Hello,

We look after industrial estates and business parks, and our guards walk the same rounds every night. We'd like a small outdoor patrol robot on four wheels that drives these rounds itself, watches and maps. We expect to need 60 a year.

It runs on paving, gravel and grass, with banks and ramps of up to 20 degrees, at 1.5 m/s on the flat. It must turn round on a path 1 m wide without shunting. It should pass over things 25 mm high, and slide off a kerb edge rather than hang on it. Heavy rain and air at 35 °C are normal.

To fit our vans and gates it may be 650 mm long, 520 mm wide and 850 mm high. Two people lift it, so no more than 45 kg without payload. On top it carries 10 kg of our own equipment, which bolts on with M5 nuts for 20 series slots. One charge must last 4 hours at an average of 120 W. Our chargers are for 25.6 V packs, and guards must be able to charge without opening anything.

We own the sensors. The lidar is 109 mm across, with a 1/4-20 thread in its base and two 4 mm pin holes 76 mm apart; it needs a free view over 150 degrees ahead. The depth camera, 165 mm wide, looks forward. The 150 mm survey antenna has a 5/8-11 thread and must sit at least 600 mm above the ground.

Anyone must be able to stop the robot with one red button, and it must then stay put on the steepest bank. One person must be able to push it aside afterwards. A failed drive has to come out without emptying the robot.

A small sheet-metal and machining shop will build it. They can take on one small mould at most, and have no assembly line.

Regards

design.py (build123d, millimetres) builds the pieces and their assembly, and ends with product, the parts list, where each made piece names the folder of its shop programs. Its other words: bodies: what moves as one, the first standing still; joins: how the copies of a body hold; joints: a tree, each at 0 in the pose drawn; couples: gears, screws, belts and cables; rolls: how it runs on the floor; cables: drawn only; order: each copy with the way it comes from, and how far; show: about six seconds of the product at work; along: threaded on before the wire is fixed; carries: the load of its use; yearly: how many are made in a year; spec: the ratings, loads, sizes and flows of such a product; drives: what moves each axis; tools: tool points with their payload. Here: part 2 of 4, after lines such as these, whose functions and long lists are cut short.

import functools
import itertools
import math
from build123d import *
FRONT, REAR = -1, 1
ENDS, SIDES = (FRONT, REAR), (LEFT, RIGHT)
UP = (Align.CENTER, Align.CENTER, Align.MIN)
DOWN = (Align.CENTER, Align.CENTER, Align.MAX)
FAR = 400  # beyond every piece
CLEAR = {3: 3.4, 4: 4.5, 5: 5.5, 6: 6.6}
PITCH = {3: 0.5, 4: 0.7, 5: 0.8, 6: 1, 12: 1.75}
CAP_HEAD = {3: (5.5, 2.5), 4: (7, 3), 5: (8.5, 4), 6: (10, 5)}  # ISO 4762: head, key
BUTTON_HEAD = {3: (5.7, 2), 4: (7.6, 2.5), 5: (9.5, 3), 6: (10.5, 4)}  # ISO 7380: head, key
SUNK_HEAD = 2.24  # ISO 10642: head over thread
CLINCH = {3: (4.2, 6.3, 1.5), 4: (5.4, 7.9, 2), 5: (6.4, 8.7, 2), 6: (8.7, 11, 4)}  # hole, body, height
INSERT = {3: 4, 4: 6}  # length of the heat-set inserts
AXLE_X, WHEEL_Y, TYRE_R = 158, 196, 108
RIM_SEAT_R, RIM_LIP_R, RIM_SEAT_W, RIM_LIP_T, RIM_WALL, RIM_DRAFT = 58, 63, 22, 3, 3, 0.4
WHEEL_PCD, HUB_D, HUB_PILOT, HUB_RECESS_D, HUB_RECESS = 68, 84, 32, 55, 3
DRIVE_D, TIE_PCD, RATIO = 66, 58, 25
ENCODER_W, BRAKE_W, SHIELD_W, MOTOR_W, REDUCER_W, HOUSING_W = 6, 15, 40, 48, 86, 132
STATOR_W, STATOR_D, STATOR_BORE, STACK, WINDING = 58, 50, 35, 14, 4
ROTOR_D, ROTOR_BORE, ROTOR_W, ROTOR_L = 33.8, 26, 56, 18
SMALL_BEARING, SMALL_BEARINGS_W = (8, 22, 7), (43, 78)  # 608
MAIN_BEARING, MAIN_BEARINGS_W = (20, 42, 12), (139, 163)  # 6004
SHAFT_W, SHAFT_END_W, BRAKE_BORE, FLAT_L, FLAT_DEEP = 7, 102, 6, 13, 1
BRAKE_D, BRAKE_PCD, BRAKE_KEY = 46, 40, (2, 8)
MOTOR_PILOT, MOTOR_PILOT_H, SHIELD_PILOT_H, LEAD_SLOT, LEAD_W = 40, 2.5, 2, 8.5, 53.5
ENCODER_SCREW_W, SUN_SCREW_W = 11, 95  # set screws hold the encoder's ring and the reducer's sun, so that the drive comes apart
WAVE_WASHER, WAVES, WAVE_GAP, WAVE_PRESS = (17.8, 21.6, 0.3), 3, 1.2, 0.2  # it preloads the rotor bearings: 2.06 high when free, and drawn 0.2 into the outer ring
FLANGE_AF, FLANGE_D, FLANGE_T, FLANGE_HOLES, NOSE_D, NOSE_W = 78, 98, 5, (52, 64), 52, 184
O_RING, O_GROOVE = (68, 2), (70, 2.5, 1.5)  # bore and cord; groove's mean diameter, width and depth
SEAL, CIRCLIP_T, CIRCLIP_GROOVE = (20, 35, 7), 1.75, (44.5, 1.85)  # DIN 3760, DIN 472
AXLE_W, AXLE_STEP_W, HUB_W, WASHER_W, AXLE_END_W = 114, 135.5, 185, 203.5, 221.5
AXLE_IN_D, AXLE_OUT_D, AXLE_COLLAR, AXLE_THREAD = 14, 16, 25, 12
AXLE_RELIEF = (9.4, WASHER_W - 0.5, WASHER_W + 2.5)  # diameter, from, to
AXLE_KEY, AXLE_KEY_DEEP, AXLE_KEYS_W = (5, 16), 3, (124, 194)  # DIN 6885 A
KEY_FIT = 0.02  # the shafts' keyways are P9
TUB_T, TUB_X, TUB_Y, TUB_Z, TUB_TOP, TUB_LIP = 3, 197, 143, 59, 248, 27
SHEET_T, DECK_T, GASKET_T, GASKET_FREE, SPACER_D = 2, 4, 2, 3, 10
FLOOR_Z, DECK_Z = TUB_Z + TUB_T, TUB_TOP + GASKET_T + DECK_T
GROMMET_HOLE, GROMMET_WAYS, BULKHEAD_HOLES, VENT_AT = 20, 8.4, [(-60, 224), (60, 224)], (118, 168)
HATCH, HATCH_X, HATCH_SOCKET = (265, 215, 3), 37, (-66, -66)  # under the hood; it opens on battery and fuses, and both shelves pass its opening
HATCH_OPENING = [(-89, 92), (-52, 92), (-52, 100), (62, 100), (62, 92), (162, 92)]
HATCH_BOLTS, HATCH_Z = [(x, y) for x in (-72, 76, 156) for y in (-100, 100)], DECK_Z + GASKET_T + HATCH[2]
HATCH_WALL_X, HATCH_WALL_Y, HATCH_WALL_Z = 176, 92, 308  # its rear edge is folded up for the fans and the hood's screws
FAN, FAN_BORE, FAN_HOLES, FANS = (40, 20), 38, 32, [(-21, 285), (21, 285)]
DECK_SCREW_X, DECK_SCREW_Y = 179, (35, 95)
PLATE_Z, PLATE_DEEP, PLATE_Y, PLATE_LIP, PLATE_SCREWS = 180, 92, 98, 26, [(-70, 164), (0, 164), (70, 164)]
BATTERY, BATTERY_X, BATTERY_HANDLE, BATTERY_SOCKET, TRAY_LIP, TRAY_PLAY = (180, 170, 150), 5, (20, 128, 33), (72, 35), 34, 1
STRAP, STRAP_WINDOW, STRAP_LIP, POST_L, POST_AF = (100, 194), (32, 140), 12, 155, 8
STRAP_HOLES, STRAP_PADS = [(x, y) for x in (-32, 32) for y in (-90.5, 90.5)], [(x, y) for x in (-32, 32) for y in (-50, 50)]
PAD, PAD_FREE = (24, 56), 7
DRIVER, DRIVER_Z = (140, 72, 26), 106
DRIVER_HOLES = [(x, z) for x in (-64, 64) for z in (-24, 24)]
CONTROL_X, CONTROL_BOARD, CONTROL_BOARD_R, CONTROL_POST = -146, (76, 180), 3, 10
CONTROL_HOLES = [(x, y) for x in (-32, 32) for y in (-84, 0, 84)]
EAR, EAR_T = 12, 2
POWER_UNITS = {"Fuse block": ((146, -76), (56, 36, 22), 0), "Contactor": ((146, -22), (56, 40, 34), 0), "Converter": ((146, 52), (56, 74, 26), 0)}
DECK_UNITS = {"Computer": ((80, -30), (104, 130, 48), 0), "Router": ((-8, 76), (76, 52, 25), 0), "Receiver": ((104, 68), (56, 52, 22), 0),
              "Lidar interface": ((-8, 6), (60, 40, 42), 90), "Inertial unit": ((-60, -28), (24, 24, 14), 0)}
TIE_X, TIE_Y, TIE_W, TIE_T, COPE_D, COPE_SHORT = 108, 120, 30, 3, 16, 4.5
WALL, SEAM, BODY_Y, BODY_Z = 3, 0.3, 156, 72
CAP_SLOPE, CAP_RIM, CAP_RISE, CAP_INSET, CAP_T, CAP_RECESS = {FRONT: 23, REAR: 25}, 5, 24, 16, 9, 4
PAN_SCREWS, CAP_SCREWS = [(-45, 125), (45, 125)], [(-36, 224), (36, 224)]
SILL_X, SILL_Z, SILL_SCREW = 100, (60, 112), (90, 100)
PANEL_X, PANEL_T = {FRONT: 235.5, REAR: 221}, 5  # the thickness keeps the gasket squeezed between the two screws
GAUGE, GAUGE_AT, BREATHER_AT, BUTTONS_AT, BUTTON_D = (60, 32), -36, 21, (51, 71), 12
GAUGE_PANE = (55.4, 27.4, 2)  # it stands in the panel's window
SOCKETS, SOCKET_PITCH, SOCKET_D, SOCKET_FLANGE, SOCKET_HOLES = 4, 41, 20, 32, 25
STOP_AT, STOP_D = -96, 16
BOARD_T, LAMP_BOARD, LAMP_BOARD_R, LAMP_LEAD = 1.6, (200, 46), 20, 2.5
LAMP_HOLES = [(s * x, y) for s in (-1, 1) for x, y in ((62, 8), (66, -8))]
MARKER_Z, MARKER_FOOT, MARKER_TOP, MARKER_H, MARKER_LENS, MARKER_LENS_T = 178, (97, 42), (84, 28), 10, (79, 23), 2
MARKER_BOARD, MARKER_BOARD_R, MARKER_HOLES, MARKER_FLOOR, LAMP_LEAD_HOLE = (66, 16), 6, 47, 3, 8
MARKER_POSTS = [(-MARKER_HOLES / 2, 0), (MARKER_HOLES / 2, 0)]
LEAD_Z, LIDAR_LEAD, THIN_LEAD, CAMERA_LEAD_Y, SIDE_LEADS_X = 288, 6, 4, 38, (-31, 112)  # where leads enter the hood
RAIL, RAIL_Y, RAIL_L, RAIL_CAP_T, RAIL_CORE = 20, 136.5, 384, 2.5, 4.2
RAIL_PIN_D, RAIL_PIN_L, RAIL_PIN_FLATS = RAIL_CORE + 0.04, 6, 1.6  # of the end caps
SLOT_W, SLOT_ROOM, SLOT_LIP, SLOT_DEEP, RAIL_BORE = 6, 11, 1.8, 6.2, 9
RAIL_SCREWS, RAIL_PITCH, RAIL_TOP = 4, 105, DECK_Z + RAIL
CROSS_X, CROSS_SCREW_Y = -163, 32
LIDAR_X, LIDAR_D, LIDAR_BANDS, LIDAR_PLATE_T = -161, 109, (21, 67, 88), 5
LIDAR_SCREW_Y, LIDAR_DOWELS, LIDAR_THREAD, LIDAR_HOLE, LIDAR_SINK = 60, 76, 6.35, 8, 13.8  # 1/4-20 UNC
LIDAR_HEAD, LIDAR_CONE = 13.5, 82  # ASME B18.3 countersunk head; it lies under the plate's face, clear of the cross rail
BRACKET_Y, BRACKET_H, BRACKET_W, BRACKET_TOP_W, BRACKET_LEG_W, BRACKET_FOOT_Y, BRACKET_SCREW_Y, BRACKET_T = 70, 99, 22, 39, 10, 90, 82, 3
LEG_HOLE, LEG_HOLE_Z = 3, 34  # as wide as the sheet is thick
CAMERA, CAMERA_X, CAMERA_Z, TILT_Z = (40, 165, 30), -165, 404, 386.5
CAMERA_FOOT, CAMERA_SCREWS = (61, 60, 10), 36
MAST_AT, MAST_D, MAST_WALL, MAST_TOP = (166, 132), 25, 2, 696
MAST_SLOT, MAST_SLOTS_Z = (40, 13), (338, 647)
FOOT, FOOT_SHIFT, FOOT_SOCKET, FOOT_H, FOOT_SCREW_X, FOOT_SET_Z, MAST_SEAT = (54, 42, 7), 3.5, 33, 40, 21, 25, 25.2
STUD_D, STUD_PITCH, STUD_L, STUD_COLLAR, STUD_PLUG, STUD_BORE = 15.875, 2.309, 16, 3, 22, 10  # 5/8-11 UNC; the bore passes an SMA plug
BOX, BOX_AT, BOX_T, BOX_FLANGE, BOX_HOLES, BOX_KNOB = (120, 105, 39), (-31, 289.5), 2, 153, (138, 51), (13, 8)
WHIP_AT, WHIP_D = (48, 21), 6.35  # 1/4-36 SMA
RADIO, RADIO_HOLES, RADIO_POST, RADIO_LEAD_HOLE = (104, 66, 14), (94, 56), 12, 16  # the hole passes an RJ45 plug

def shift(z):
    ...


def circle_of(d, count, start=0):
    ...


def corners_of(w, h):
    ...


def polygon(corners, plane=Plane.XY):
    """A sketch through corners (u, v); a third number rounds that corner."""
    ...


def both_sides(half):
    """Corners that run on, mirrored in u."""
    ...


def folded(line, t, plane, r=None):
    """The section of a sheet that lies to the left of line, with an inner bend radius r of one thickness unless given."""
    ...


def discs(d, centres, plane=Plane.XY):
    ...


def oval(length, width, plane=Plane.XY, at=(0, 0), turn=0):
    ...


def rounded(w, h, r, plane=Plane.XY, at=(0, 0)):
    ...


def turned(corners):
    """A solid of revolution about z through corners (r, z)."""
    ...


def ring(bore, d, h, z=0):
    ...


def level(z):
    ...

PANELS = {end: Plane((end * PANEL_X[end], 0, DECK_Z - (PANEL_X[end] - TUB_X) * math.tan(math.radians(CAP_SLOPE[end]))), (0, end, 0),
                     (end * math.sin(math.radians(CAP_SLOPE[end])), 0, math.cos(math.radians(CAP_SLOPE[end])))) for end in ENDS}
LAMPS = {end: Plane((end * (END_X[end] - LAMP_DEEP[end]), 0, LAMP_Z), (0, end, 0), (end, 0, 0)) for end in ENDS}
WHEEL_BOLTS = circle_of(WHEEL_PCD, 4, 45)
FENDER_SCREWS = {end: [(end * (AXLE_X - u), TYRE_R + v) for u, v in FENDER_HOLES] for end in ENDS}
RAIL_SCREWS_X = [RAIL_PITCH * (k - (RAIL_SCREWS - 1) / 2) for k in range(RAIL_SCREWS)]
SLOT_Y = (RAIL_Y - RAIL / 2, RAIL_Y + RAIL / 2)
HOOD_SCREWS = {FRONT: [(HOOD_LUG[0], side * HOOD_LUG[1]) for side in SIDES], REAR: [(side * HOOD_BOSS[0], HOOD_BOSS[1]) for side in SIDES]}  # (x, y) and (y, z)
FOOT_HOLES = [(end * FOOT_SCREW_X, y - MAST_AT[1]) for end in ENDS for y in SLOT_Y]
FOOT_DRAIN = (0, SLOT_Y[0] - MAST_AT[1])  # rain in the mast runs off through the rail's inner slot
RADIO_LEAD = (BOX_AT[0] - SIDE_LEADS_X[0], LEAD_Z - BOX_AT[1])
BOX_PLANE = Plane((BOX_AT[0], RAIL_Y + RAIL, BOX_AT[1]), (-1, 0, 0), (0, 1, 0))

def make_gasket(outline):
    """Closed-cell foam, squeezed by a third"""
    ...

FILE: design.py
# ---------------------------------------------------------------- rails and what they carry

def rail_section(cells):
    """A 20 series profile, cells wide, in the yz plane."""
    half = RAIL / 2
    slot = both_sides([(SLOT_W / 2, half + 1), (SLOT_W / 2, half - SLOT_LIP), (SLOT_ROOM / 2, half - SLOT_LIP), (SLOT_ROOM / 2, half - 3.4), (2.7, half - SLOT_DEEP)])
    centres = [RAIL * (k - (cells - 1) / 2) for k in range(cells)]
    with BuildSketch(Plane.YZ) as profile:
        RectangleRounded(cells * RAIL, RAIL, 1.5)
        slots = [Location((u, 0), turn) for u in centres for turn in (0, 180)] + [Location((centres[0], 0), 90), Location((centres[-1], 0), -90)]
        with Locations(*slots):
            add(polygon(slot), mode=Mode.SUBTRACT)
        add(discs(RAIL_CORE, [(u, 0) for u in centres]), mode=Mode.SUBTRACT)
        if cells > 1:
            add(polygon(both_sides([(2.7, 8.2), (2.7, 6), (6.1, 2.6), (6.1, -2.6), (2.7, -6), (2.7, -8.2)])), mode=Mode.SUBTRACT)
    return profile.sketch


CROSS_L = 2 * (RAIL_Y - RAIL) - 0.6
RAIL_HOLES = {2: [(x, -RAIL / 2) for x in RAIL_SCREWS_X], 1: [(-CROSS_SCREW_Y, 0), (CROSS_SCREW_Y, 0)]}


def make_rail(cells, length):
    with BuildPart() as rail:
        extrude(rail_section(cells), length / 2, both=True)
        extrude(discs(CLEAR[5], RAIL_HOLES[cells]), RAIL, both=True, mode=Mode.SUBTRACT)
        extrude(discs(RAIL_BORE, RAIL_HOLES[cells], level(RAIL / 2 - SLOT_DEEP)), RAIL, mode=Mode.SUBTRACT)
    return rail.part


def make_rail_cap():
    """The round pin places it. The other has two flats, so that it grips only across the pitch"""
    with BuildPart() as cap:
        extrude(rounded(2 * RAIL, RAIL, 1.5), RAIL_CAP_T)
        with BuildSketch():
            with Locations((RAIL / 2, 0)):
                Circle(RAIL_PIN_D / 2)
                Rectangle(RAIL_PIN_FLATS, RAIL, mode=Mode.INTERSECT)
            with Locations((-RAIL / 2, 0)):
                Circle(RAIL_PIN_D / 2)
        extrude(amount=-RAIL_PIN_L)
    return cap.part


def sunk_depth(wide, narrow, angle):
    """The way along a cone's axis from one diameter to another."""
    return (wide - narrow) / 2 / math.tan(math.radians(angle / 2))


def make_lidar_plate():
    with BuildPart() as plate:
        with BuildSketch():
            Circle(45)
            add(rounded(RAIL, 2 * (BRACKET_Y - BRACKET_T - 1), 4, at=(CROSS_X - LIDAR_X, 0)))
            add(discs(CLEAR[5], [(CROSS_X - LIDAR_X, side * LIDAR_SCREW_Y) for side in SIDES]), mode=Mode.SUBTRACT)
            add(discs(4, circle_of(LIDAR_DOWELS, 2)), mode=Mode.SUBTRACT)  # reamed for the dowels
            Circle(LIDAR_HOLE / 2, mode=Mode.SUBTRACT)
        extrude(amount=LIDAR_PLATE_T)
        Cone(LIDAR_SINK / 2, LIDAR_HOLE / 2, sunk_depth(LIDAR_SINK, LIDAR_HOLE, LIDAR_CONE), align=UP, mode=Mode.SUBTRACT)
    return plate.part


def make_lidar_base():
    r, top = LIDAR_D / 2, LIDAR_BANDS[0]
    with BuildPart() as base:
        add(turned([(0, 0), (r - 6, 0), (r - 6, 2), (r - 1, 2), (r, 3), (r, 5.2), (r - 0.6, 5.5), (r, 5.8), (r, top), (r - 3, top), (r - 3, top - 3), (6, top - 3), (6, top + 20), (0, top + 20)]))
        Cylinder(LIDAR_THREAD / 2, 10, align=UP, mode=Mode.SUBTRACT)
        extrude(discs(4.1, circle_of(LIDAR_DOWELS, 2)), 7, mode=Mode.SUBTRACT)
        extrude(discs(8, [(0, LEAD_Z - RAIL_TOP - LIDAR_PLATE_T)], Plane.YZ.offset(r - 2)), 5)  # the lead's sleeve
    return base.part


def make_lidar_window():
    return ring(LIDAR_D - 6, LIDAR_D - 1, LIDAR_BANDS[1] - LIDAR_BANDS[0], LIDAR_BANDS[0])


def make_lidar_top():
    r, (_, low, top) = LIDAR_D / 2, LIDAR_BANDS
    return turned([(0, top - 4), (r - 3, top - 4), (r - 3, low), (r, low), (r, top - 3.5), (r - 0.6, top - 3.2), (r, top - 2.9), (r, top - 1), (r - 1, top), (0, top)])


def make_lidar_rotor():
    with BuildPart() as rotor:
        add(ring(12.1, LIDAR_D - 14, 56, LIDAR_BANDS[0] - 2.9))
        extrude(discs(32, [(-19, 44), (19, 44)], Plane.YZ.offset(-30)), -30, mode=Mode.SUBTRACT)  # sending and receiving lenses
    return rotor.part


def make_camera_bracket():
    t, y, half = BRACKET_T, BRACKET_Y, BRACKET_W / 2
    with BuildPart() as bracket:
        line = [(-BRACKET_FOOT_Y, 0), (t - y, 0), (t - y, BRACKET_H - t), (y - t, BRACKET_H - t), (y - t, 0), (BRACKET_FOOT_Y, 0)]
        extrude(folded(line, t, Plane.YZ), half, both=True)
        extrude(rounded(BRACKET_TOP_W, 2 * y - 22, 3, level(BRACKET_H - t), (CAMERA_X - CROSS_X, 0)), t)
        extrude(rounded(2 * (BRACKET_W - BRACKET_LEG_W), 68, 2, Plane.XZ, (-half, 52)), FAR, both=True, mode=Mode.SUBTRACT)  # keeps the lidar's view free
        extrude(discs(LEG_HOLE, [(half - BRACKET_LEG_W / 2, LEG_HOLE_Z)], Plane.XZ), FAR, both=True, mode=Mode.SUBTRACT)
        extrude(discs(CLEAR[5], [(0, side * BRACKET_SCREW_Y) for side in SIDES]), t, mode=Mode.SUBTRACT)
        extrude(discs(CLEAR[3], [(0, side * CAMERA_SCREWS / 2) for side in SIDES]), FAR, mode=Mode.SUBTRACT)
    return bracket.part


def make_camera_foot():
    """Stands on z = 0, with the hinge over its origin."""
    deep, wide, high = CAMERA_FOOT
    pivot = TILT_Z - RAIL_TOP - BRACKET_H
    with BuildPart() as foot:
        extrude(oval(wide, high, Plane.YZ.offset(-CAMERA[0] / 2), (0, high / 2)), deep)
        extrude(rounded(20, 39, 1, level(high - 3), (-5, 0)), 3, mode=Mode.SUBTRACT)
        for side in SIDES:  # knuckles of the friction hinge
            extrude(discs(4.6, [(0, pivot)], Plane.XZ.offset(side * 19.1)), side * 4)
            extrude(rounded(4.6, 4, 0.5, level(high - 1), (0, side * 21.1)), pivot - high + 1)
        extrude(discs(2, [(0, pivot)], Plane.XZ), 20, both=True)
        extrude(discs(3, [(CROSS_X - CAMERA_X, side * CAMERA_SCREWS / 2) for side in SIDES]), 6.5, mode=Mode.SUBTRACT)
    return foot.part


def make_camera_head():
    """The hinge is its origin."""
    deep, wide, high = CAMERA
    mid = CAMERA_Z - TILT_Z
    face = Plane.YZ.offset(-deep / 2)
    with BuildPart() as head:
        extrude(oval(wide, high, face, (0, mid)), deep)
        fillet(head.faces().sort_by(Axis.X)[-1].edges(), 2)
        extrude(oval(wide - 3, high - 3, face, (0, mid)), 0.6, mode=Mode.SUBTRACT)
        extrude(discs(15, [(-36, mid), (36, mid)], face), 2, mode=Mode.SUBTRACT)  # projector and infrared camera
        extrude(discs(13, [(-10, mid)], face), 3, mode=Mode.SUBTRACT)
        extrude(discs(3, [(25, mid - 5), (25, mid + 5)], face), 3, mode=Mode.SUBTRACT)
        extrude(polygon([(-14, 4), (-14, -2, 1), (3, -2.5, 1), (3, 4)], Plane.XZ), 19, both=True)  # neck
        extrude(discs(2.04, [(0, 0)], Plane.XZ), 19, both=True, mode=Mode.SUBTRACT)
        extrude(discs(6.5, [(0, mid - 3)], Plane.YZ.offset(deep / 2)), 12)  # the lead's sleeve
    return head.part


def make_camera_lens():
    return turned([(0, 0), (5, 0), (5, 1.2), (3, 2), (0, 2.4)])


FOOT_SET_WAYS = [Vector(0, 1, 0), Vector(1, 0, 0)]


def make_mast_foot():
    long, wide, t = FOOT
    with BuildPart() as foot:
        extrude(rounded(long, wide, 3, at=(0, FOOT_SHIFT)), t)
        Cylinder(FOOT_SOCKET / 2, FOOT_H, align=UP)
        extrude(discs(MAST_SEAT, [(0, 0)], level(t)), FOOT_H, mode=Mode.SUBTRACT)
        extrude(discs(CLEAR[5], [*FOOT_HOLES, FOOT_DRAIN]), t, mode=Mode.SUBTRACT)
        for way in FOOT_SET_WAYS:  # tapped M4
            extrude(discs(4, [(0, 0)], Plane((0, 0, FOOT_SET_Z), z_dir=way)), FOOT_SOCKET, mode=Mode.SUBTRACT)
    return foot.part


MAST_Z = RAIL_TOP + FOOT[2]


def make_mast():
    """The edges of its openings are broken 0.3."""
    with BuildPart() as mast:
        add(ring(MAST_D - 2 * MAST_WALL, MAST_D, MAST_TOP - MAST_Z))
        for z in MAST_SLOTS_Z:
            extrude(oval(*MAST_SLOT, Plane.XZ, (0, z - MAST_Z), 90), MAST_D, mode=Mode.SUBTRACT)
    return mast.part


STUD_PROFILE = [(MAST_D / 2 - MAST_WALL - 0.6, -STUD_PLUG), (MAST_D / 2 - MAST_WALL - 0.1, -STUD_PLUG + 0.5), (MAST_D / 2 - MAST_WALL - 0.1, 0), (MAST_D / 2, 0), (MAST_D / 2, STUD_COLLAR),
                (6.4, STUD_COLLAR), (6.4, STUD_COLLAR + 4), (STUD_D / 2, STUD_COLLAR + 4), (STUD_D / 2, STUD_COLLAR + STUD_L - 1.5), (STUD_D / 2 - 1.5, STUD_COLLAR + STUD_L)]


def make_antenna_stud():
    return turned([(STUD_BORE / 2, -STUD_PLUG), *STUD_PROFILE, (STUD_BORE / 2, STUD_COLLAR + STUD_L)])


def make_antenna_body():
    with BuildPart() as body:
        with BuildSketch(Plane.XZ):
            with BuildLine():
                Polyline((0, 64), (0, 20), (12, 20), (12, 2), (25, 2), (43, 35), (73, 44), (73, 53))
                TangentArc((0, 64), (73, 53), tangent=(1, 0))
            make_face()
        revolve(axis=Axis.Z)
    return body.part


def make_antenna_band():
    return turned([(73, 44), (75, 45), (75, 51), (73, 53)])


def make_antenna_base():
    return turned([(STUD_D / 2, 0), (24, 0), (25, 2), (12, 2), (12, 20), (STUD_D / 2, 20)])


def keyholes(z):
    with BuildSketch(level(z)) as holes:
        with Locations(*corners_of(*BOX_HOLES)):
            SlotOverall(20, 3.5, rotation=90)
            Circle(CLEAR[5] / 2)
    return holes.sketch


def make_radio_box():
    """A rain cover that drains at its open corners."""
    (long, high, deep), t = BOX, BOX_T
    x, y = long / 2 - t, high / 2 - t
    with BuildPart() as box:
        extrude(folded([(-BOX_FLANGE / 2, 0), (-x, 0), (-x, deep - t), (x, deep - t), (x, 0), (BOX_FLANGE / 2, 0)], t, Plane.XZ), y - t - 0.5, both=True)
        extrude(folded([(-y, 0.3), (-y, deep - t), (y, deep - t), (y, 0.3)], t, Plane.YZ), x - t - 0.5, both=True)
        extrude(keyholes(0), t, mode=Mode.SUBTRACT)
        extrude(discs(WHIP_D + 0.15, [WHIP_AT], Plane.XZ), FAR, mode=Mode.SUBTRACT)
    return box.part


def make_box_screw():
    d, high = BOX_KNOB
    with BuildPart() as screw:
        add(turned([*shank(5, 10), (2.5, 0), (d / 2, 0), (d / 2, high - 1), (d / 2 - 1, high), (3, high), (3, high - 1), (0, high - 1)]))
        extrude(discs(1.6, circle_of(d, 12), level(2)), high, mode=Mode.SUBTRACT)
    return screw.part


def make_radio_plate():
    with BuildPart() as plate:
        extrude(rounded(BOX_FLANGE, BOX[1], 1.5), BOX_T)
        extrude(keyholes(0), BOX_T, mode=Mode.SUBTRACT)
        extrude(discs(CLINCH[3][0], corners_of(*RADIO_HOLES)), BOX_T, mode=Mode.SUBTRACT)
        extrude(discs(RADIO_LEAD_HOLE, [RADIO_LEAD]), BOX_T, mode=Mode.SUBTRACT)
    return plate.part


# ---------------------------------------------------------------- panel fittings, as sold

def hexagon(af, plane=Plane.XY):
    with BuildSketch(plane) as shape:
        RegularPolygon(af / 2, 6, major_radius=False)
    return shape.sketch


def make_breather():
    with BuildPart() as vent:
        extrude(hexagon(24), 7)
        add(turned([(0, -10), (BUTTON_D / 2, -10), (BUTTON_D / 2, 7), (12, 7), (12, 13), (11, 14), (0, 14)]))
        with PolarLocations(12, 4, 45):
            with Locations(Location((0, 0, 10), (0, 90, 0))):
                Cylinder(1.2, 6, mode=Mode.SUBTRACT)
        Cylinder(3, 10, align=DOWN, mode=Mode.SUBTRACT)
    return vent.part


def make_panel_nut(d, af, panel=0):
    with BuildPart() as nut:
        extrude(hexagon(af, level(-panel)), -3)
        Cylinder(d / 2, FAR, mode=Mode.SUBTRACT)
    return nut.part


def make_button_body():
    with BuildPart() as body:
        add(turned([(0, -18), (5, -18), (5, -12), (BUTTON_D / 2, -12), (BUTTON_D / 2, 0), (7, 0), (7, 0.7), (6.2, 1.5), (4.6, 1.5), (4.6, -2.5), (0, -2.5)]))
        with Locations((-2.5, 0, -18), (2.5, 0, -18)):
            Box(0.5, 2.2, 5, align=DOWN)
    return body.part


def make_button_cap():
    return turned([(0, -1), (4.5, -1), (4.5, 1.5), (4.2, 1.8), (0, 1.8)])


def make_gauge():
    """The rim round its pane is stuck behind the panel at z = 0."""
    with BuildPart() as gauge:
        extrude(rounded(GAUGE[0] + 2, GAUGE[1] + 2, 2), -12)
        extrude(rounded(*GAUGE_PANE[:2], 2), GAUGE_PANE[2])
        with Locations((0, 0, -12)):
            Box(12, 6, 5, align=DOWN)
    return gauge.part


def socket_keys(turn, z, play=0):
    with BuildSketch(level(z)) as keys:
        Circle(7.8 + play)
        for wide, at in ((3, 0), (1.6, turn)):
            Rectangle(9 + play, wide + 2 * play, rotation=at, align=(Align.MIN, Align.CENTER))
    return keys.sketch


def make_aviation_socket(poles, turn):
    with BuildPart() as socket:
        extrude(rounded(SOCKET_FLANGE, SOCKET_FLANGE, 3), 2.5)
        add(turned([(0, -12), (6, -12), (6, -8), (SOCKET_D / 2, -8), (SOCKET_D / 2, 0), (11, 0), (11, 16), (0, 16)]))
        extrude(discs(CLEAR[3], corners_of(SOCKET_HOLES, SOCKET_HOLES)), 2.5, mode=Mode.SUBTRACT)
        extrude(socket_keys(turn, 9, 0.1), 7, mode=Mode.SUBTRACT)
        extrude(discs(6 / poles, circle_of(9, poles), level(9)), -6, mode=Mode.SUBTRACT)  # shrouded contacts
    return socket.part


def make_aviation_plug(turn):
    with BuildPart() as plug:
        add(turned([(11, 7), (13, 7), (14, 8), (14, 21), (13, 22), (12, 22), (12, 46), (14, 46), (14.5, 47), (14.5, 55), (12.5, 56), (12.5, 60), (9, 71), (8, 72), (0, 72), (0, 16), (11, 16)]))
        extrude(socket_keys(turn, 9.5), 6.5)
        with Locations((-15, 0, 51), (15, 0, 51)):  # spanner flats
            Box(4, 20, 10, mode=Mode.SUBTRACT)
    return plug.part


def make_stop_body():
    with BuildPart() as body:
        add(turned([(0, -9.5), (STOP_D / 2, -9.5), (STOP_D / 2, 0), (10, 0), (10, 5, 1.2), (6.7, 5), (6.7, 0.2), (0, 0.2)]))
    return body.part


def make_stop_head():
    return turned([(0, 4.2), (6.6, 4.2), (6.6, 12), (14, 12, 1), (14, 26, 3), (2, 26), (2, 25.4), (0, 25.4)])


def make_stop_contacts():
    with BuildPart() as contacts:
        extrude(rounded(20, 20, 2, level(-9.5)), -6)
        with Locations((-4.4, 0, -15.5), (4.4, 0, -15.5)):
            Box(8.5, 17.8, 12.5, align=DOWN)
        with Locations(*[(x, y, -28) for x, y in corners_of(8.8, 13.3)]):
            Box(2.8, 0.5, 6, align=DOWN)
    return contacts.part


def make_stub_antenna():
    return turned([(0, -20), (4, -20, 2), (4, -2), (4.6, -2), (4.6, 0), (WHIP_D / 2, 0), (WHIP_D / 2, 7), (0, 7)])


# ---------------------------------------------------------------- drive cartridge

TIES, REDUCER_BOLTS, BRAKE_BOLTS = circle_of(TIE_PCD, 4, 45), circle_of(TIE_PCD, 4, 15), circle_of(BRAKE_PCD, 3, 30)
FLANGE_BOLTS = corners_of(*FLANGE_HOLES)
TAP_DEEP, DRILL_DEEP = 10, 13


def outline(steps, start, ends=0.5):
    """(r, z) along a shaft whose steps are (diameter, up to), measured from its start, with both ends chamfered."""
    points, z = [], 0
    for d, w in steps:
        points += [(d / 2, z), (d / 2, w - start)]
        z = w - start
    (r0, _), (r1, z1) = points[0], points[-1]
    return [(r0 - ends, 0), (r0, ends), *points[1:-1], (r1, z1 - ends), (r1 - ends, z1)]


def led_in(points, *corners, by=0.5):
    """The same outline with the corners at these places in it chamfered."""
    out = []
    for k, p in enumerate(points):
        ways = [Vector(points[(k + n) % len(points)]) - Vector(p) for n in (-1, 1)]
        out += [(p[0] + by * w.normalized().X, p[1] + by * w.normalized().Y) for w in ways] if k in corners else [p]
    return out


def key_seat(r, deep, z):
    return Plane((0, r - deep, z), (0, 0, 1), (0, 1, 0))


AXLE_PROFILE = led_in(outline([(AXLE_IN_D, AXLE_STEP_W), (MAIN_BEARING[0], MAIN_BEARINGS_W[0] + MAIN_BEARING[2]), (AXLE_COLLAR, MAIN_BEARINGS_W[1]), (MAIN_BEARING[0], HUB_W),
                               (AXLE_OUT_D - 0.02, AXLE_RELIEF[1]), AXLE_RELIEF[::2], (AXLE_THREAD, AXLE_END_W)], AXLE_W, 1), 3, 8, 10, by=0.5)
AXLE_KEYS = [key_seat(d / 2, AXLE_KEY_DEEP, w - AXLE_W) for d, w in zip((AXLE_IN_D, AXLE_OUT_D), AXLE_KEYS_W)]
SHAFT_PROFILE = led_in(outline([(BRAKE_BORE - 0.02, SHIELD_W + 2), (SMALL_BEARING[0], SMALL_BEARINGS_W[0] + SMALL_BEARING[2]), (11, ROTOR_W), (ROTOR_BORE - 0.04, ROTOR_W + ROTOR_L),
                                (ROTOR_BORE + 3, ROTOR_W + ROTOR_L + 2), (11, SMALL_BEARINGS_W[1]), (SMALL_BEARING[0], SHAFT_END_W)], SHAFT_W), 3, 7, by=0.4)
SHAFT_KEY = key_seat(BRAKE_BORE / 2, 1.2, SHIELD_W - BRAKE_KEY[1] / 2 - SHAFT_W)


def make_axle():
    with BuildPart() as axle:
        add(turned([(0, 0), *AXLE_PROFILE, (0, AXLE_END_W - AXLE_W)]))
        for seat in AXLE_KEYS:
            extrude(oval(AXLE_KEY[1], AXLE_KEY[0] - KEY_FIT, seat), 2 * AXLE_KEY_DEEP, mode=Mode.SUBTRACT)
    return axle.part


def make_rotor_shaft():
    length = SHAFT_END_W - SHAFT_W
    with BuildPart() as shaft:
        add(turned([(0, 0), *SHAFT_PROFILE, (0, length)]))
        extrude(oval(BRAKE_KEY[1], BRAKE_KEY[0] - KEY_FIT, SHAFT_KEY), 3, mode=Mode.SUBTRACT)
        with Locations((0, SMALL_BEARING[0] / 2 - FLAT_DEEP, length)):  # flat for the sun gear
            Box(10, 3, FLAT_L, align=(Align.CENTER, Align.MIN, Align.MAX), mode=Mode.SUBTRACT)
    return shaft.part


def from_w(start, points):
    return [(d / 2, w - start) for d, w in points]


BEARING_STOP_W, CIRCLIP_W = MAIN_BEARINGS_W[1] + MAIN_BEARING[2], MAIN_BEARINGS_W[0] - CIRCLIP_GROOVE[1]
HOUSING_OUTSIDE = from_w(HOUSING_W, [(DRIVE_D - 1, HOUSING_W), (DRIVE_D, HOUSING_W + 0.5), (DRIVE_D, TUB_Y), (FLANGE_D, TUB_Y), (FLANGE_D, TUB_Y + FLANGE_T),
                                     (NOSE_D, TUB_Y + FLANGE_T), (NOSE_D, NOSE_W - 1), (NOSE_D - 2, NOSE_W)])
HOUSING_BORE = from_w(HOUSING_W, [(MAIN_BEARING[1] + 1, HOUSING_W), (MAIN_BEARING[1], HOUSING_W + 0.5), (MAIN_BEARING[1], BEARING_STOP_W), (SEAL[1], BEARING_STOP_W),
                                  (SEAL[1], NOSE_W - 1), (SEAL[1] + 0.8, NOSE_W)])


def make_axle_housing():
    seat, (mean, wide, deep) = TUB_Y - HOUSING_W, O_GROOVE
    with BuildPart() as housing:
        add(turned(HOUSING_OUTSIDE + HOUSING_BORE[::-1]))
        Box(FLANGE_AF, FLANGE_AF, FAR, mode=Mode.INTERSECT)
        add(ring(MAIN_BEARING[1] - 1, CIRCLIP_GROOVE[0], CIRCLIP_GROOVE[1], CIRCLIP_W - HOUSING_W), mode=Mode.SUBTRACT)
        add(ring(mean - wide, mean + wide, deep, seat), mode=Mode.SUBTRACT)
        extrude(discs(CLEAR[6], FLANGE_BOLTS, level(seat)), FLANGE_T, mode=Mode.SUBTRACT)
        extrude(discs(4, REDUCER_BOLTS), TAP_DEEP, mode=Mode.SUBTRACT)  # tapped M4
        extrude(discs(4 - PITCH[4], REDUCER_BOLTS), DRILL_DEEP, mode=Mode.SUBTRACT)
    return housing.part


MOTOR_END_W, STATOR_SEAT, WAVE_W = REDUCER_W + MOTOR_PILOT_H, STATOR_D + 0.05, SMALL_BEARINGS_W[1] + SMALL_BEARING[2] + WAVE_GAP

MOTOR_OUTSIDE = from_w(MOTOR_W, [(DRIVE_D - 1, MOTOR_W), (DRIVE_D, MOTOR_W + 0.5), (DRIVE_D, REDUCER_W), (MOTOR_PILOT - 0.04, REDUCER_W), (MOTOR_PILOT - 0.04, MOTOR_END_W - 0.5), (MOTOR_PILOT - 1.04, MOTOR_END_W)])
MOTOR_BORE = from_w(MOTOR_W, [(STATOR_SEAT + 1, MOTOR_W), (STATOR_SEAT, MOTOR_W + 0.5), (STATOR_SEAT, STATOR_W + STACK), (STATOR_D - 1.6, STATOR_W + STACK), (STATOR_D - 1.6, SMALL_BEARINGS_W[1] - 0.5),
                              (SMALL_BEARING[1] + 1, SMALL_BEARINGS_W[1] - 0.5), (SMALL_BEARING[1], SMALL_BEARINGS_W[1]), (SMALL_BEARING[1], WAVE_W),
                              (18, WAVE_W), (18, MOTOR_END_W)])
# The motor's lead lies folded in this slot while the drive slides through the tub's wall
LEAD_SLOT_L, LEAD_SLOT_DEEP = 2 * LEAD_SLOT, LEAD_W + LEAD_SLOT / 2 - MOTOR_W
LEAD_SLOT_R = STATOR_D / 2 + 0.1 + LEAD_SLOT


def make_motor_housing():
    with BuildPart() as housing:
        add(turned(MOTOR_OUTSIDE + MOTOR_BORE[::-1]))
        extrude(discs(CLEAR[4], TIES), REDUCER_W - MOTOR_W, mode=Mode.SUBTRACT)
        extrude(oval(2 * LEAD_SLOT_L, LEAD_SLOT, at=(0, LEAD_SLOT_R), turn=90), LEAD_SLOT_DEEP, mode=Mode.SUBTRACT)
    return housing.part


SHIELD_END_W = MOTOR_W + SHIELD_PILOT_H
SHIELD_OUTSIDE = from_w(SHIELD_W, [(DRIVE_D - 1, SHIELD_W), (DRIVE_D, SHIELD_W + 0.5), (DRIVE_D, MOTOR_W), (STATOR_D, MOTOR_W), (STATOR_D, SHIELD_END_W - 0.4), (STATOR_D - 0.8, SHIELD_END_W)])
SHIELD_BORE = from_w(SHIELD_W, [(18, SHIELD_W), (18, SMALL_BEARINGS_W[0]), (SMALL_BEARING[1], SMALL_BEARINGS_W[0]), (SMALL_BEARING[1], SHIELD_END_W - 0.5), (SMALL_BEARING[1] + 1, SHIELD_END_W)])


def make_end_shield():
    """Carries the inner rotor bearing; the brake rubs on its back."""
    with BuildPart() as shield:
        add(turned(SHIELD_OUTSIDE + SHIELD_BORE[::-1]))
        extrude(discs(CLEAR[4], TIES), FAR, mode=Mode.SUBTRACT)
        extrude(discs(3, BRAKE_BOLTS), FAR, mode=Mode.SUBTRACT)  # tapped M3
        extrude(oval(LEAD_SLOT_L, LEAD_SLOT, at=(0, LEAD_SLOT_R), turn=90), FAR, mode=Mode.SUBTRACT)
    return shield.part


HUB_SEAT, HUB_L = WHEEL_Y - RIM_WALL - HUB_W, WASHER_W - HUB_W
HUB_OUTSIDE = [(HUB_D / 2 - 0.5, -HUB_RECESS), (HUB_D / 2, 0.5 - HUB_RECESS), (HUB_D / 2, HUB_SEAT), (HUB_PILOT / 2, HUB_SEAT), (HUB_PILOT / 2, HUB_L - 0.8), (HUB_PILOT / 2 - 0.8, HUB_L)]
HUB_BORE = [(HUB_RECESS_D / 2, -HUB_RECESS), (HUB_RECESS_D / 2, 0), (AXLE_OUT_D / 2 + 0.4, 0), (AXLE_OUT_D / 2, 0.4), (AXLE_OUT_D / 2, HUB_L)]
KEYWAY_DEEP = 2.3


def make_hub():
    with BuildPart() as hub:
        add(turned(HUB_OUTSIDE + HUB_BORE[::-1]))
        Box(AXLE_KEY[0], AXLE_OUT_D / 2 + KEYWAY_DEEP, FAR, align=(Align.CENTER, Align.MIN, Align.CENTER), mode=Mode.SUBTRACT)
        extrude(discs(6, WHEEL_BOLTS), FAR, both=True, mode=Mode.SUBTRACT)  # tapped M6
    return hub.part


def make_reducer_case():
    length = HOUSING_W - REDUCER_W
    with BuildPart() as case:
        add(turned([(MOTOR_PILOT / 2, 0), (DRIVE_D / 2, 0), (DRIVE_D / 2, length), (MAIN_BEARING[1] / 2 - 0.02, length), (MAIN_BEARING[1] / 2 - 0.02, length + 3), (15.05, length + 3),
                    (15.05, 25), (7.05, 25), (7.05, 14), (8, 14), (8, 3), (MOTOR_PILOT / 2, 3)]))
        extrude(discs(CLEAR[4], REDUCER_BOLTS), length, mode=Mode.SUBTRACT)
        extrude(discs(7.5, REDUCER_BOLTS), 9, mode=Mode.SUBTRACT)
        extrude(discs(4, TIES), 12, mode=Mode.SUBTRACT)
        extrude(discs(5, [(0, SUN_SCREW_W - REDUCER_W)], Plane.XZ), -DRIVE_D, mode=Mode.SUBTRACT)  # way to the sun's set screw
    return case.part


def make_reducer_sun():
    """The rotor shaft slides into it dry, and a set screw bears on the flat."""
    with BuildPart() as sun:
        add(turned([(SMALL_BEARING[0] / 2 + 0.01, 3), (7, 3), (7, 24.8), (0, 24.8), (0, 17), (SMALL_BEARING[0] / 2 + 0.01, 17)]))
        with Locations((0, SMALL_BEARING[0] / 2 - FLAT_DEEP + 0.02, 4)):
            Box(7, 2, 14, align=(Align.CENTER, Align.MIN, Align.MIN))
        extrude(discs(4, [(0, SUN_SCREW_W - REDUCER_W)], Plane.XZ), -DRIVE_D, mode=Mode.SUBTRACT)
    return sun.part


def make_reducer_carrier():
    with BuildPart() as carrier:
        add(turned([(0, 25.1), (15, 25.1), (15, 49), (AXLE_IN_D / 2 + 0.01, 49), (AXLE_IN_D / 2 + 0.01, 27.5), (0, 27.5)]))
        with Locations((0, 0, 28)):
            Box(AXLE_KEY[0], AXLE_IN_D / 2 + KEYWAY_DEEP, 30, align=(Align.CENTER, Align.MIN, Align.MIN), mode=Mode.SUBTRACT)
    return carrier.part


def make_stator_stack():
    with BuildPart() as stack:
        add(ring(STATOR_BORE, STATOR_D, STACK))
        with PolarLocations(STATOR_BORE / 2, 18):
            Box(2.4, 1.2, STACK, align=UP, mode=Mode.SUBTRACT)
    return stack.part


def make_stator_windings():
    with BuildPart() as windings:
        for z in (-WINDING, STACK):
            add(ring(STATOR_BORE + 2.6, STATOR_D - 3.2, WINDING, z))
    return windings.part


def make_hall_board():
    return ring(STATOR_BORE + 0.8, STATOR_D - 4, 1.2, -WINDING - 1.2)


def make_motor_rotor():
    with BuildPart() as rotor:
        add(ring(ROTOR_BORE, ROTOR_D, ROTOR_L))
        with PolarLocations(ROTOR_D / 2, 20):
            Box(4, 0.5, ROTOR_L, align=UP, mode=Mode.SUBTRACT)  # between the magnets
    return rotor.part


BRAKE_L, BRAKE_DISC, BRAKE_PLATE, BRAKE_GAP, BRAKE_SLEEVES = SHIELD_W - BRAKE_W, 4, 2.5, 0.1, [(x, -y) for x, y in BRAKE_BOLTS]


def make_brake_body():
    """Its mounting face is z = 0."""
    with BuildPart() as body:
        add(ring(11.5, BRAKE_D, BRAKE_L - BRAKE_DISC - BRAKE_PLATE - BRAKE_GAP, BRAKE_DISC + BRAKE_PLATE + BRAKE_GAP))
        extrude(discs(5, BRAKE_SLEEVES), BRAKE_L)
        extrude(discs(3.2, BRAKE_SLEEVES), BRAKE_L, mode=Mode.SUBTRACT)
    return body.part


def make_brake_plate():
    with BuildPart() as plate:
        add(ring(11.5, BRAKE_D - 1, BRAKE_PLATE, BRAKE_DISC))
        extrude(discs(5.4, BRAKE_SLEEVES), BRAKE_L, mode=Mode.SUBTRACT)
    return plate.part


def make_brake_disc():
    with BuildPart() as disc:
        add(ring(BRAKE_BORE, 33, BRAKE_DISC))
        add(ring(BRAKE_BORE, 10.5, BRAKE_KEY[1]))
        Box(BRAKE_KEY[0], BRAKE_BORE / 2 + 1, FAR, align=(Align.CENTER, Align.MIN, Align.CENTER), mode=Mode.SUBTRACT)
    return disc.part


def make_encoder_body():
    length = BRAKE_W - ENCODER_W
    with BuildPart() as body:
        add(turned([(0, 0), (BRAKE_D / 2, 0), (BRAKE_D / 2, length), (10.5, length), (10.5, 0.8), (0, 0.8)]))
        extrude(discs(3.2, BRAKE_BOLTS), length, mode=Mode.SUBTRACT)
        with Locations((0, BRAKE_D / 2, length / 2)):
            Box(12, 6, 6)  # keyed socket
        extrude(discs(3.5, [(0, ENCODER_SCREW_W - ENCODER_W)], Plane.YZ), BRAKE_D, mode=Mode.SUBTRACT)  # way to the ring's set screw
    return body.part


def make_encoder_ring():
    with BuildPart() as hub:
        add(ring(BRAKE_BORE + 0.02, 20, 6, 2))
        extrude(discs(3, [(0, ENCODER_SCREW_W - ENCODER_W)], Plane.YZ), BRAKE_D, mode=Mode.SUBTRACT)
    return hub.part


# ---------------------------------------------------------------- tub, deck and electrics

def ear_holes(unit):
    (x, y), (long, wide, _), turn = unit
    rows = (-wide / 2 + 15, wide / 2 - 15) if wide > 100 else (0,)
    return [(x + (v if turn else u), y + (u if turn else v)) for u in (-(long + EAR) / 2, (long + EAR) / 2) for v in rows]


RAIL_BOLTS = [(x, side * SLOT_Y[0]) for side in SIDES for x in RAIL_SCREWS_X]
LID_BOLTS = [(end * DECK_SCREW_X, side * y) for end in ENDS for side in SIDES for y in DECK_SCREW_Y]
POST_BOLTS = [(BATTERY_X + x, y) for x, y in STRAP_HOLES]
FAN_BOLTS = [(y + u, z + u) for y, z in FANS for u in (-FAN_HOLES / 2, FAN_HOLES / 2)]
CROSS_BOLTS = [(CROSS_X, side * CROSS_SCREW_Y) for side in SIDES]
TIE_BOLTS = [(end * TIE_X, side * TIE_Y) for end in ENDS for side in SIDES]
UNIT_BOLTS = [p for unit in DECK_UNITS.values() for p in ear_holes(unit)]
POWER_BOLTS = [p for unit in POWER_UNITS.values() for p in ear_holes(unit)]
CONTROL_BOLTS = [(CONTROL_X + x, y) for x, y in CONTROL_HOLES]
# In the side walls, as (x, z)
WALL_FLANGE = [(end * AXLE_X + u, TYRE_R + v) for end in ENDS for u, v in FLANGE_BOLTS]
WALL_FENDER = FENDER_SCREWS[FRONT] + FENDER_SCREWS[REAR]
WALL_DRIVER = [(x, DRIVER_Z + z) for x, z in DRIVER_HOLES]
WALL_SILL = [(end * SILL_SCREW[0], SILL_SCREW[1]) for end in ENDS]
WALL_MARKER = [(0, MARKER_Z + way * MARKER_HOLES / 2) for way in (-1, 1)]


def make_tub():
    """Both ends of its floor stand out under the chin and the tail pan, and are broken 0.3."""
    lip = TUB_Y - TUB_LIP
    line = [(-lip, TUB_TOP), (-TUB_Y, TUB_TOP), (-TUB_Y, TUB_Z), (TUB_Y, TUB_Z), (TUB_Y, TUB_TOP), (lip, TUB_TOP)]
    with BuildPart() as tub:
        extrude(folded(line, TUB_T, Plane.YZ), TUB_X, both=True)
        for d, holes in ((DRIVE_D + 0.5, [(end * AXLE_X, TYRE_R) for end in ENDS]), (CLINCH[6][0], WALL_FLANGE), (CLINCH[4][0], WALL_FENDER + WALL_DRIVER + WALL_SILL),
                         (CLEAR[3], WALL_MARKER), (LAMP_LEAD_HOLE, [(0, MARKER_Z)])):
            extrude(discs(d, holes, Plane.XZ), FAR, both=True, mode=Mode.SUBTRACT)
        extrude(discs(CLINCH[6][0], TIE_BOLTS), FLOOR_Z, mode=Mode.SUBTRACT)
        extrude(discs(CLINCH[5][0], POST_BOLTS), FLOOR_Z, mode=Mode.SUBTRACT)
        extrude(discs(CLINCH[5][0], RAIL_BOLTS, level(TUB_TOP)), -TUB_T, mode=Mode.SUBTRACT)
    return tub.part


def make_bulkhead():
    """Its outer face is x = 0, and the tub lies toward -x. The weld runs along the floor and above the drives, fills the bend reliefs and is dressed flat on top.
    Beside the drives' flanges the seam takes sealant instead, so that their seats stay flat and hard."""
    half, lip, top = TUB_Y - TUB_T - 0.05, TUB_Y - TUB_LIP - 2, TUB_TOP - TUB_T - 0.05
    wall = both_sides([(half, FLOOR_Z + 0.05, TUB_T + 0.5), (half, top, TUB_T + 0.5), (lip + TUB_T, top), (lip + TUB_T, top - 6, 1.4), (lip, top - 6, 1.4), (lip, top - 3)])
    with BuildPart() as bulkhead:
        extrude(polygon(wall, Plane.YZ), TUB_T, dir=(-1, 0, 0))
        extrude(folded([(0, top - 20), (0, TUB_TOP), (-TUB_LIP, TUB_TOP)], TUB_T, Plane.XZ), lip, both=True)
        for d, holes in ((GROMMET_HOLE, BULKHEAD_HOLES), (BUTTON_D + 0.2, [VENT_AT]), (CLEAR[4], CAP_SCREWS), (CLINCH[4][0], PAN_SCREWS + PLATE_SCREWS)):
            extrude(discs(d, holes, Plane.YZ), -TUB_T, mode=Mode.SUBTRACT)
        extrude(discs(CLINCH[4][0], [(x - TUB_X, y) for x, y in LID_BOLTS if x > 0], level(TUB_TOP)), -TUB_T, mode=Mode.SUBTRACT)
    return bulkhead.part


def make_deck_gasket():
    with BuildPart() as gasket:
        with BuildSketch():
            RectangleRounded(2 * (TUB_X - 2 * TUB_T), 2 * (TUB_Y - 2 * TUB_T), 4)
            RectangleRounded(2 * (TUB_X - TUB_LIP), 2 * (TUB_Y - TUB_LIP), 4, mode=Mode.SUBTRACT)
            add(discs(SPACER_D, RAIL_BOLTS + LID_BOLTS), mode=Mode.SUBTRACT)
        extrude(amount=GASKET_FREE)  # closed-cell foam, squeezed by a third until the deck lies on the spacers
    return gasket.part


def hatch_opening():
    return polygon([(x, side * y, 2) for side in SIDES for x, y in HATCH_OPENING[::-side]])


def deck_outline():
    return rounded(2 * TUB_X, 2 * (BODY_Y - WALL - 1), 2)


def make_deck():
    """Its top is z = 0. The edges of its outline and its opening are broken 0.3."""
    with BuildPart() as deck:
        with BuildSketch():
            add(deck_outline())
            for d, holes in ((CLEAR[5], RAIL_BOLTS), (CLEAR[4], LID_BOLTS), (CLINCH[5][0], CROSS_BOLTS), (CLINCH[4][0], HATCH_BOLTS + HOOD_SCREWS[FRONT])):
                add(discs(d, holes), mode=Mode.SUBTRACT)
            add(hatch_opening(), mode=Mode.SUBTRACT)
        extrude(amount=-DECK_T)
        with Locations(*LID_BOLTS):
            CounterSinkHole(CLEAR[4] / 2, SUNK_HEAD * 2, DECK_T, 90)
    return deck.part


def make_hatch_gasket():
    with BuildSketch() as outline:
        add(rounded(*HATCH[:2], 4, at=(HATCH_X, 0)))
        add(hatch_opening(), mode=Mode.SUBTRACT)
        add(discs(SPACER_D, HATCH_BOLTS), mode=Mode.SUBTRACT)
    return make_gasket(outline.sketch)


def make_hatch():
    """Carries the computer, the other units and the fans. Its underside is z = 0."""
    t, under = HATCH[2], HATCH_Z - HATCH[2]
    wall = Plane((HATCH_WALL_X, 0, -under), (0, 1, 0), (1, 0, 0))
    with BuildPart() as hatch:
        extrude(rounded(*HATCH[:2], 4, at=(HATCH_X, 0)), t)
        extrude(folded([(HATCH_X, 0), (HATCH_WALL_X, 0), (HATCH_WALL_X, HATCH_WALL_Z - under)], t, Plane.XZ), HATCH_WALL_Y, both=True)
        for d, holes in ((CLEAR[4], HATCH_BOLTS), (CLINCH[4][0], UNIT_BOLTS), (SOCKET_D + 0.2, [HATCH_SOCKET])):
            extrude(discs(d, holes), t, mode=Mode.SUBTRACT)
        for d, holes in ((FAN_BORE - 2, FANS), (CLEAR[3], FAN_BOLTS), (CLINCH[4][0], HOOD_SCREWS[REAR])):
            extrude(discs(d, holes, wall), -t, mode=Mode.SUBTRACT)
    return hatch.part


HATCH_MOUTH = (20, -18)  # of the socket, from the hatch's underside: toward the middle, and down


def make_hatch_socket():
    """All leads from the tub end in one plug, which goes into its elbow. Its flange lies under the hatch at z = 0."""
    with BuildPart() as socket:
        add(turned([(0, 16), (6, 16), (6, 10), (SOCKET_D / 2, 10), (SOCKET_D / 2, 0), (13, 0), (13, -2), (10.5, -2), (10.5, HATCH_MOUTH[1] - 10.5, 3), (0, HATCH_MOUTH[1] - 10.5)]))
        extrude(discs(18, [(0, HATCH_MOUTH[1])], Plane.XZ), -HATCH_MOUTH[0])
    return socket.part


def make_fan():
    """Draws from z = 0 and blows toward +z. Its rotor is drawn with the frame"""
    wide, deep = FAN
    with BuildPart() as fan:
        extrude(rounded(wide, wide, 3), deep)
        Cylinder(FAN_BORE / 2, deep, align=UP, mode=Mode.SUBTRACT)
        with PolarLocations(0, 2):  # struts
            with Locations((0, 0, deep)):
                Box(wide - 1, 2, 2, rotation=(0, 0, 45), align=DOWN)
        with Locations((0, 0, 2)):
            Cylinder(10, deep - 2, align=UP)
        with PolarLocations(13.5, 7):  # blades
            with Locations(Location((0, 0, 9), (45, 0, 0))):
                Box(8, 12, 1)
        extrude(discs(3, corners_of(FAN_HOLES, FAN_HOLES)), deep, mode=Mode.SUBTRACT)
    return fan.part


def make_plate(end):
    """The shelf on a bulkhead: in front for the control board, behind for fuse, contactor and converter."""
    wall = TUB_X - TUB_T
    line = [(end * wall, PLATE_Z - PLATE_LIP), (end * wall, PLATE_Z), (end * (wall - PLATE_DEEP), PLATE_Z)]
    with BuildPart() as plate:
        extrude(folded(line[::end], SHEET_T, Plane.XZ), PLATE_Y, both=True)
        extrude(discs(CLEAR[4], PLATE_SCREWS, Plane.YZ), FAR, both=True, mode=Mode.SUBTRACT)
        extrude(discs(CLINCH[3][0], CONTROL_BOLTS) if end == FRONT else discs(CLINCH[4][0], POWER_BOLTS), FAR, mode=Mode.SUBTRACT)
    return plate.part


def make_battery_tray():
    x = BATTERY[0] / 2 + TRAY_PLAY + SHEET_T  # the pack slides in freely between the lips
    with BuildPart() as tray:
        extrude(folded([(-x, TRAY_LIP), (-x, 0), (x, 0), (x, TRAY_LIP)], SHEET_T, Plane.XZ), STRAP[1] / 2, both=True)
        extrude(discs(CLEAR[5], STRAP_HOLES), SHEET_T, mode=Mode.SUBTRACT)
    return tray.part


def make_battery_post():
    with BuildPart() as post:
        extrude(hexagon(POST_AF), POST_L)
        Cylinder(2.5, 8, align=DOWN)
        extrude(discs(5, [(0, 0)], level(POST_L)), -10, mode=Mode.SUBTRACT)
    return post.part


def make_battery_strap():
    """Lies on the four posts and presses the pack down through its pads; it lifts out through the hatch's opening."""
    x = STRAP[0] / 2
    with BuildPart() as strap:
        extrude(folded([(-x, STRAP_LIP), (-x, 0), (x, 0), (x, STRAP_LIP)], SHEET_T, Plane.XZ), STRAP[1] / 2, both=True)
        extrude(rounded(*STRAP_WINDOW, 6), SHEET_T, mode=Mode.SUBTRACT)
        extrude(discs(CLEAR[5], STRAP_HOLES), SHEET_T, mode=Mode.SUBTRACT)
    return strap.part


def make_battery_pad():
    with BuildPart() as pad:
        extrude(rounded(*PAD, 4), PAD_FREE)  # squeezed by 2
    return pad.part


def make_battery():
    (long, wide, high), (grip, span, rise) = BATTERY, BATTERY_HANDLE
    with BuildPart() as battery:
        extrude(rounded(long, wide, 6), high)
        fillet(battery.faces().sort_by(Axis.Z)[0].edges(), 3)
        extrude(folded([(span / 2, high), (span / 2, high + rise), (-span / 2, high + rise), (-span / 2, high)], 5, Plane.YZ, 8), grip / 2, both=True)  # handle
        extrude(rounded(32, 30, 2, level(high), BATTERY_SOCKET), 18)  # keyed socket for both poles and CAN: its plug isolates the pack
    return battery.part


def make_motor_driver():
    """Its back lies on the wall at z = 0, with the terminals up."""
    long, high, deep = DRIVER
    with BuildPart() as driver:
        extrude(rounded(long, high, 2), -3)
        extrude(rounded(long - 24, high, 2), -deep)
        with Locations((0, high / 2, -deep / 2)):
            Box(long - 28, 8, 20, align=(Align.CENTER, Align.MIN, Align.CENTER))  # keyed plugs
        with Locations((0, 0, -deep)):
            with GridLocations(10, 0, 10, 1):
                Box(5, high - 8, 6, mode=Mode.SUBTRACT)  # cooling ribs
        extrude(discs(CLEAR[4], DRIVER_HOLES), -3, mode=Mode.SUBTRACT)
    return driver.part


def make_unit(unit, sockets=(), studs=(), ribs=0):
    """A bought case with ears, about its middle. Sockets (x, y, z) stand out of its faces, studs (x, y) on its top."""
    (cx, cy), (long, wide, high), turn = unit
    size = (wide, long) if turn else (long, wide)
    with BuildPart() as case:
        extrude(rounded(*size, 3), high)
        extrude(rounded(size[0] + 2 * EAR * (not turn), size[1] + 2 * EAR * bool(turn), 3), EAR_T)
        extrude(discs(CLEAR[4], [(x - cx, y - cy) for x, y in ear_holes(unit)]), EAR_T, mode=Mode.SUBTRACT)
        for at in sockets:
            with Locations(at):
                Box(10, 10, 10)
        if studs:
            extrude(discs(9, studs, level(high)), 9)
        if ribs:
            with Locations((0, 0, high)):
                with GridLocations(0, size[1] / (ribs + 1), 1, ribs):
                    Box(size[0], 5, 16, mode=Mode.SUBTRACT)
    return case.part


def make_board(size, holes, r, hole=3.2):
    with BuildPart() as board:
        extrude(rounded(*size, r), BOARD_T)
        extrude(discs(hole, holes), BOARD_T, mode=Mode.SUBTRACT)
    return board.part


def make_control_board():
    return make_board(CONTROL_BOARD, CONTROL_HOLES, CONTROL_BOARD_R)


def make_lamp_board():
    return make_board(LAMP_BOARD, LAMP_HOLES, LAMP_BOARD_R)


def make_marker_board():
    return make_board(MARKER_BOARD, MARKER_POSTS, MARKER_BOARD_R)


def make_radio():
    with BuildPart() as radio:
        add(make_board(RADIO[:2], corners_of(*RADIO_HOLES), 2))
        extrude(rounded(RADIO[0] - 26, RADIO[1] - 16, 2), RADIO[2])
    return radio.part


# ---------------------------------------------------------------- standard parts

def keyed_head(corners, key, top, deep):
    with BuildPart() as screw:
        add(turned(corners))
        extrude(hexagon(key, level(top)), -deep, mode=Mode.SUBTRACT)
    return screw.part


def shank(d, length):
    return [(0, -length), (0.38 * d, -length), (d / 2, 0.12 * d - length)]


def make_cap_screw(d, length):
    head, key = CAP_HEAD[d]
    return keyed_head([*shank(d, length), (d / 2, 0), (head / 2, 0), (head / 2, 0.9 * d), (head / 2 - 0.1 * d, d), (0, d)], key, d, 0.55 * d)


def make_button_screw(d, length):
    head, key = BUTTON_HEAD[d]
    return keyed_head([*shank(d, length), (d / 2, 0), (head / 2, 0), (head / 2, 0.08 * d), (0.42 * head, 0.3 * d), (0.6 * key, 0.55 * d), (0, 0.55 * d)], key, 0.55 * d, 0.35 * d)


def make_sunk_screw(d, length, head, angle=90):
    return keyed_head([*shank(d, length), (d / 2, -sunk_depth(head, d, angle)), (head / 2, 0), (0, 0)], 0.62 * d, 0, 0.44 * d)


def make_set_screw(d, length):
    return keyed_head([*shank(d, length), (d / 2, 0), (0, 0)], d / 2, 0, 0.39 * length)


def make_clinch_nut(d):
    hole, body, high = CLINCH[d]
    return turned([(d / 2, -0.9), (hole / 2, -0.9), (hole / 2, 0), (body / 2, 0), (body / 2, high), (d / 2, high)])


def make_insert(d):
    return ring(d, d + 1, INSERT[d], -INSERT[d])


def make_lock_nut():
    with BuildPart() as nut:
        extrude(hexagon(18), 10.8)
        Cylinder(8.4, 14.4, align=UP)
        Cylinder(AXLE_THREAD / 2, FAR, mode=Mode.SUBTRACT)
    return nut.part


def make_bearing_ring(sizes, outer):
    bore, d, wide = sizes
    race = bore + 0.32 * (d - bore)
    low, high = (race / 2 + 0.3, d / 2) if outer else (bore / 2, race / 2)
    return turned(led_in([(low, 0), (high, 0), (high, wide), (low, wide)], *((1, 2) if outer else (0, 3)), by=0.3))


def make_wave_washer():
    bore, d, t = WAVE_WASHER
    wave = (WAVE_GAP + WAVE_PRESS - t) / 2
    turns = [math.radians(a) for a in range(0, 360, 10)]
    rims = [Edge.make_spline([(r * math.cos(a), r * math.sin(a), wave + wave * math.cos(WAVES * a)) for a in turns], periodic=True) for r in (bore / 2, d / 2)]
    with BuildPart() as washer:
        extrude(Face.make_surface_from_curves(*rims), amount=t, dir=(0, 0, 1))
    return washer.part


def make_key(wide, long):
    with BuildPart() as key:
        extrude(oval(long, wide), wide)
    return key.part


def make_shaft_seal():
    """Its air side is z = 0."""
    r, (_, d, w) = SEAL[0] / 2, SEAL
    return turned([(d / 2 - 0.5, 0), (d / 2, 0.7), (d / 2, w - 0.7), (d / 2 - 0.5, w), (d / 2 - 2, w), (d / 2 - 2, 2), (r + 2.1, 2), (r + 2.5, 6), (r + 1.6, 6.6), (r, 5), (r + 1.4, 2), (r, 0.5), (r + 1.5, 0)])


def make_circlip():
    with BuildPart() as clip:
        with BuildSketch():
            Circle(CIRCLIP_GROOVE[0] / 2)
            with Locations((0, -0.8)):
                Circle(CIRCLIP_GROOVE[0] / 2 - 3.3, mode=Mode.SUBTRACT)
            add(discs(5.4, [(-6, -18.6), (6, -18.6)]))
            add(discs(2.5, [(-6, -18.6), (6, -18.6)]), mode=Mode.SUBTRACT)
            Rectangle(7.1, 2 * CIRCLIP_GROOVE[0], align=(Align.CENTER, Align.MAX), mode=Mode.SUBTRACT)
        extrude(amount=CIRCLIP_T)
    return clip.part


def make_o_ring():
    with BuildPart() as seal:
        Torus((O_RING[0] + O_RING[1]) / 2, O_RING[1] / 2)
    return seal.part


def ways(count):
    return circle_of(GROMMET_WAYS * (count > 1), count, -90 * (count % 2))


def make_grommet(hole, panel, *leads):
    """The panel lies under z = 0. Its grip on the hole and on each lead, and the slit that lets them in, aren't drawn"""
    r, lip = hole / 2, 2
    with BuildPart() as grommet:
        add(turned([(0, lip), (r + lip, lip, 0.8), (r + lip, 0), (r, 0), (r, -panel), (r + 0.8, -panel), (r - 0.3, -panel - lip), (0, -panel - lip)]))
        for d, at in zip(leads, ways(len(leads))):
            extrude(discs(d, [at]), FAR, both=True, mode=Mode.SUBTRACT)
    return grommet.part


def make_lamp_boot():
    """Covers the plug on the back of a lamp's board; the pocket's floor is z = 0."""
    r, lead = GROMMET_HOLE / 2, LAMP_LEAD / 2
    return turned([(r - 2.5, 1.5), (r + 0.8, 1.5), (r + 0.8, 0), (r, 0), (r, -WALL), (r + 2, -WALL), (r + 2, -WALL - 2), (r - 0.5, -WALL - 2), (r - 0.5, -12, 3), (lead, -12), (lead, -10), (r - 2.5, -10, 1)])


def make_slot_nut():
    """Its shoulders bear under the slot's lips at z = 0."""
    with BuildPart() as nut:
        extrude(polygon(both_sides([(2.9, 0.8), (2.9, 0), (5, 0), (5, -1.6), (3, -3.7)]), Plane.YZ), 4, both=True)
        Cylinder(2.5, 10, mode=Mode.SUBTRACT)
    return nut.part


def make_dowel():
    return turned([(0, 0), (1.6, 0), (2, 0.4), (2, 9.6), (1.6, 10), (0, 10)])


# ---------------------------------------------------------------- places of the copies

X, Y, Z = Vector(1, 0, 0), Vector(0, 1, 0), Vector(0, 0, 1)
FLIP = Location((0, 0, 0), (180, 0, 0))
FACES = {end: PANELS[end].location * shift(PANEL_T - CAP_RECESS) for end in ENDS}
HEAD_LAMP, TAIL_LAMP = LAMPS[FRONT].location, LAMPS[REAR].location
LIDAR = Location((LIDAR_X, 0, RAIL_TOP + LIDAR_PLATE_T))
ANTENNA = Location((*MAST_AT, MAST_TOP + STUD_COLLAR))
RADIO_BACK = BOX_PLANE.location
TRAY_Z = FLOOR_Z + SHEET_T
STRAP_Z, HATCH_UNDER, HATCH_WALL_IN = TRAY_Z + POST_L, HATCH_Z - HATCH[2], HATCH_WALL_X - HATCH[2]
LIDAR_BOLTS = [(CROSS_X, side * LIDAR_SCREW_Y) for side in SIDES]
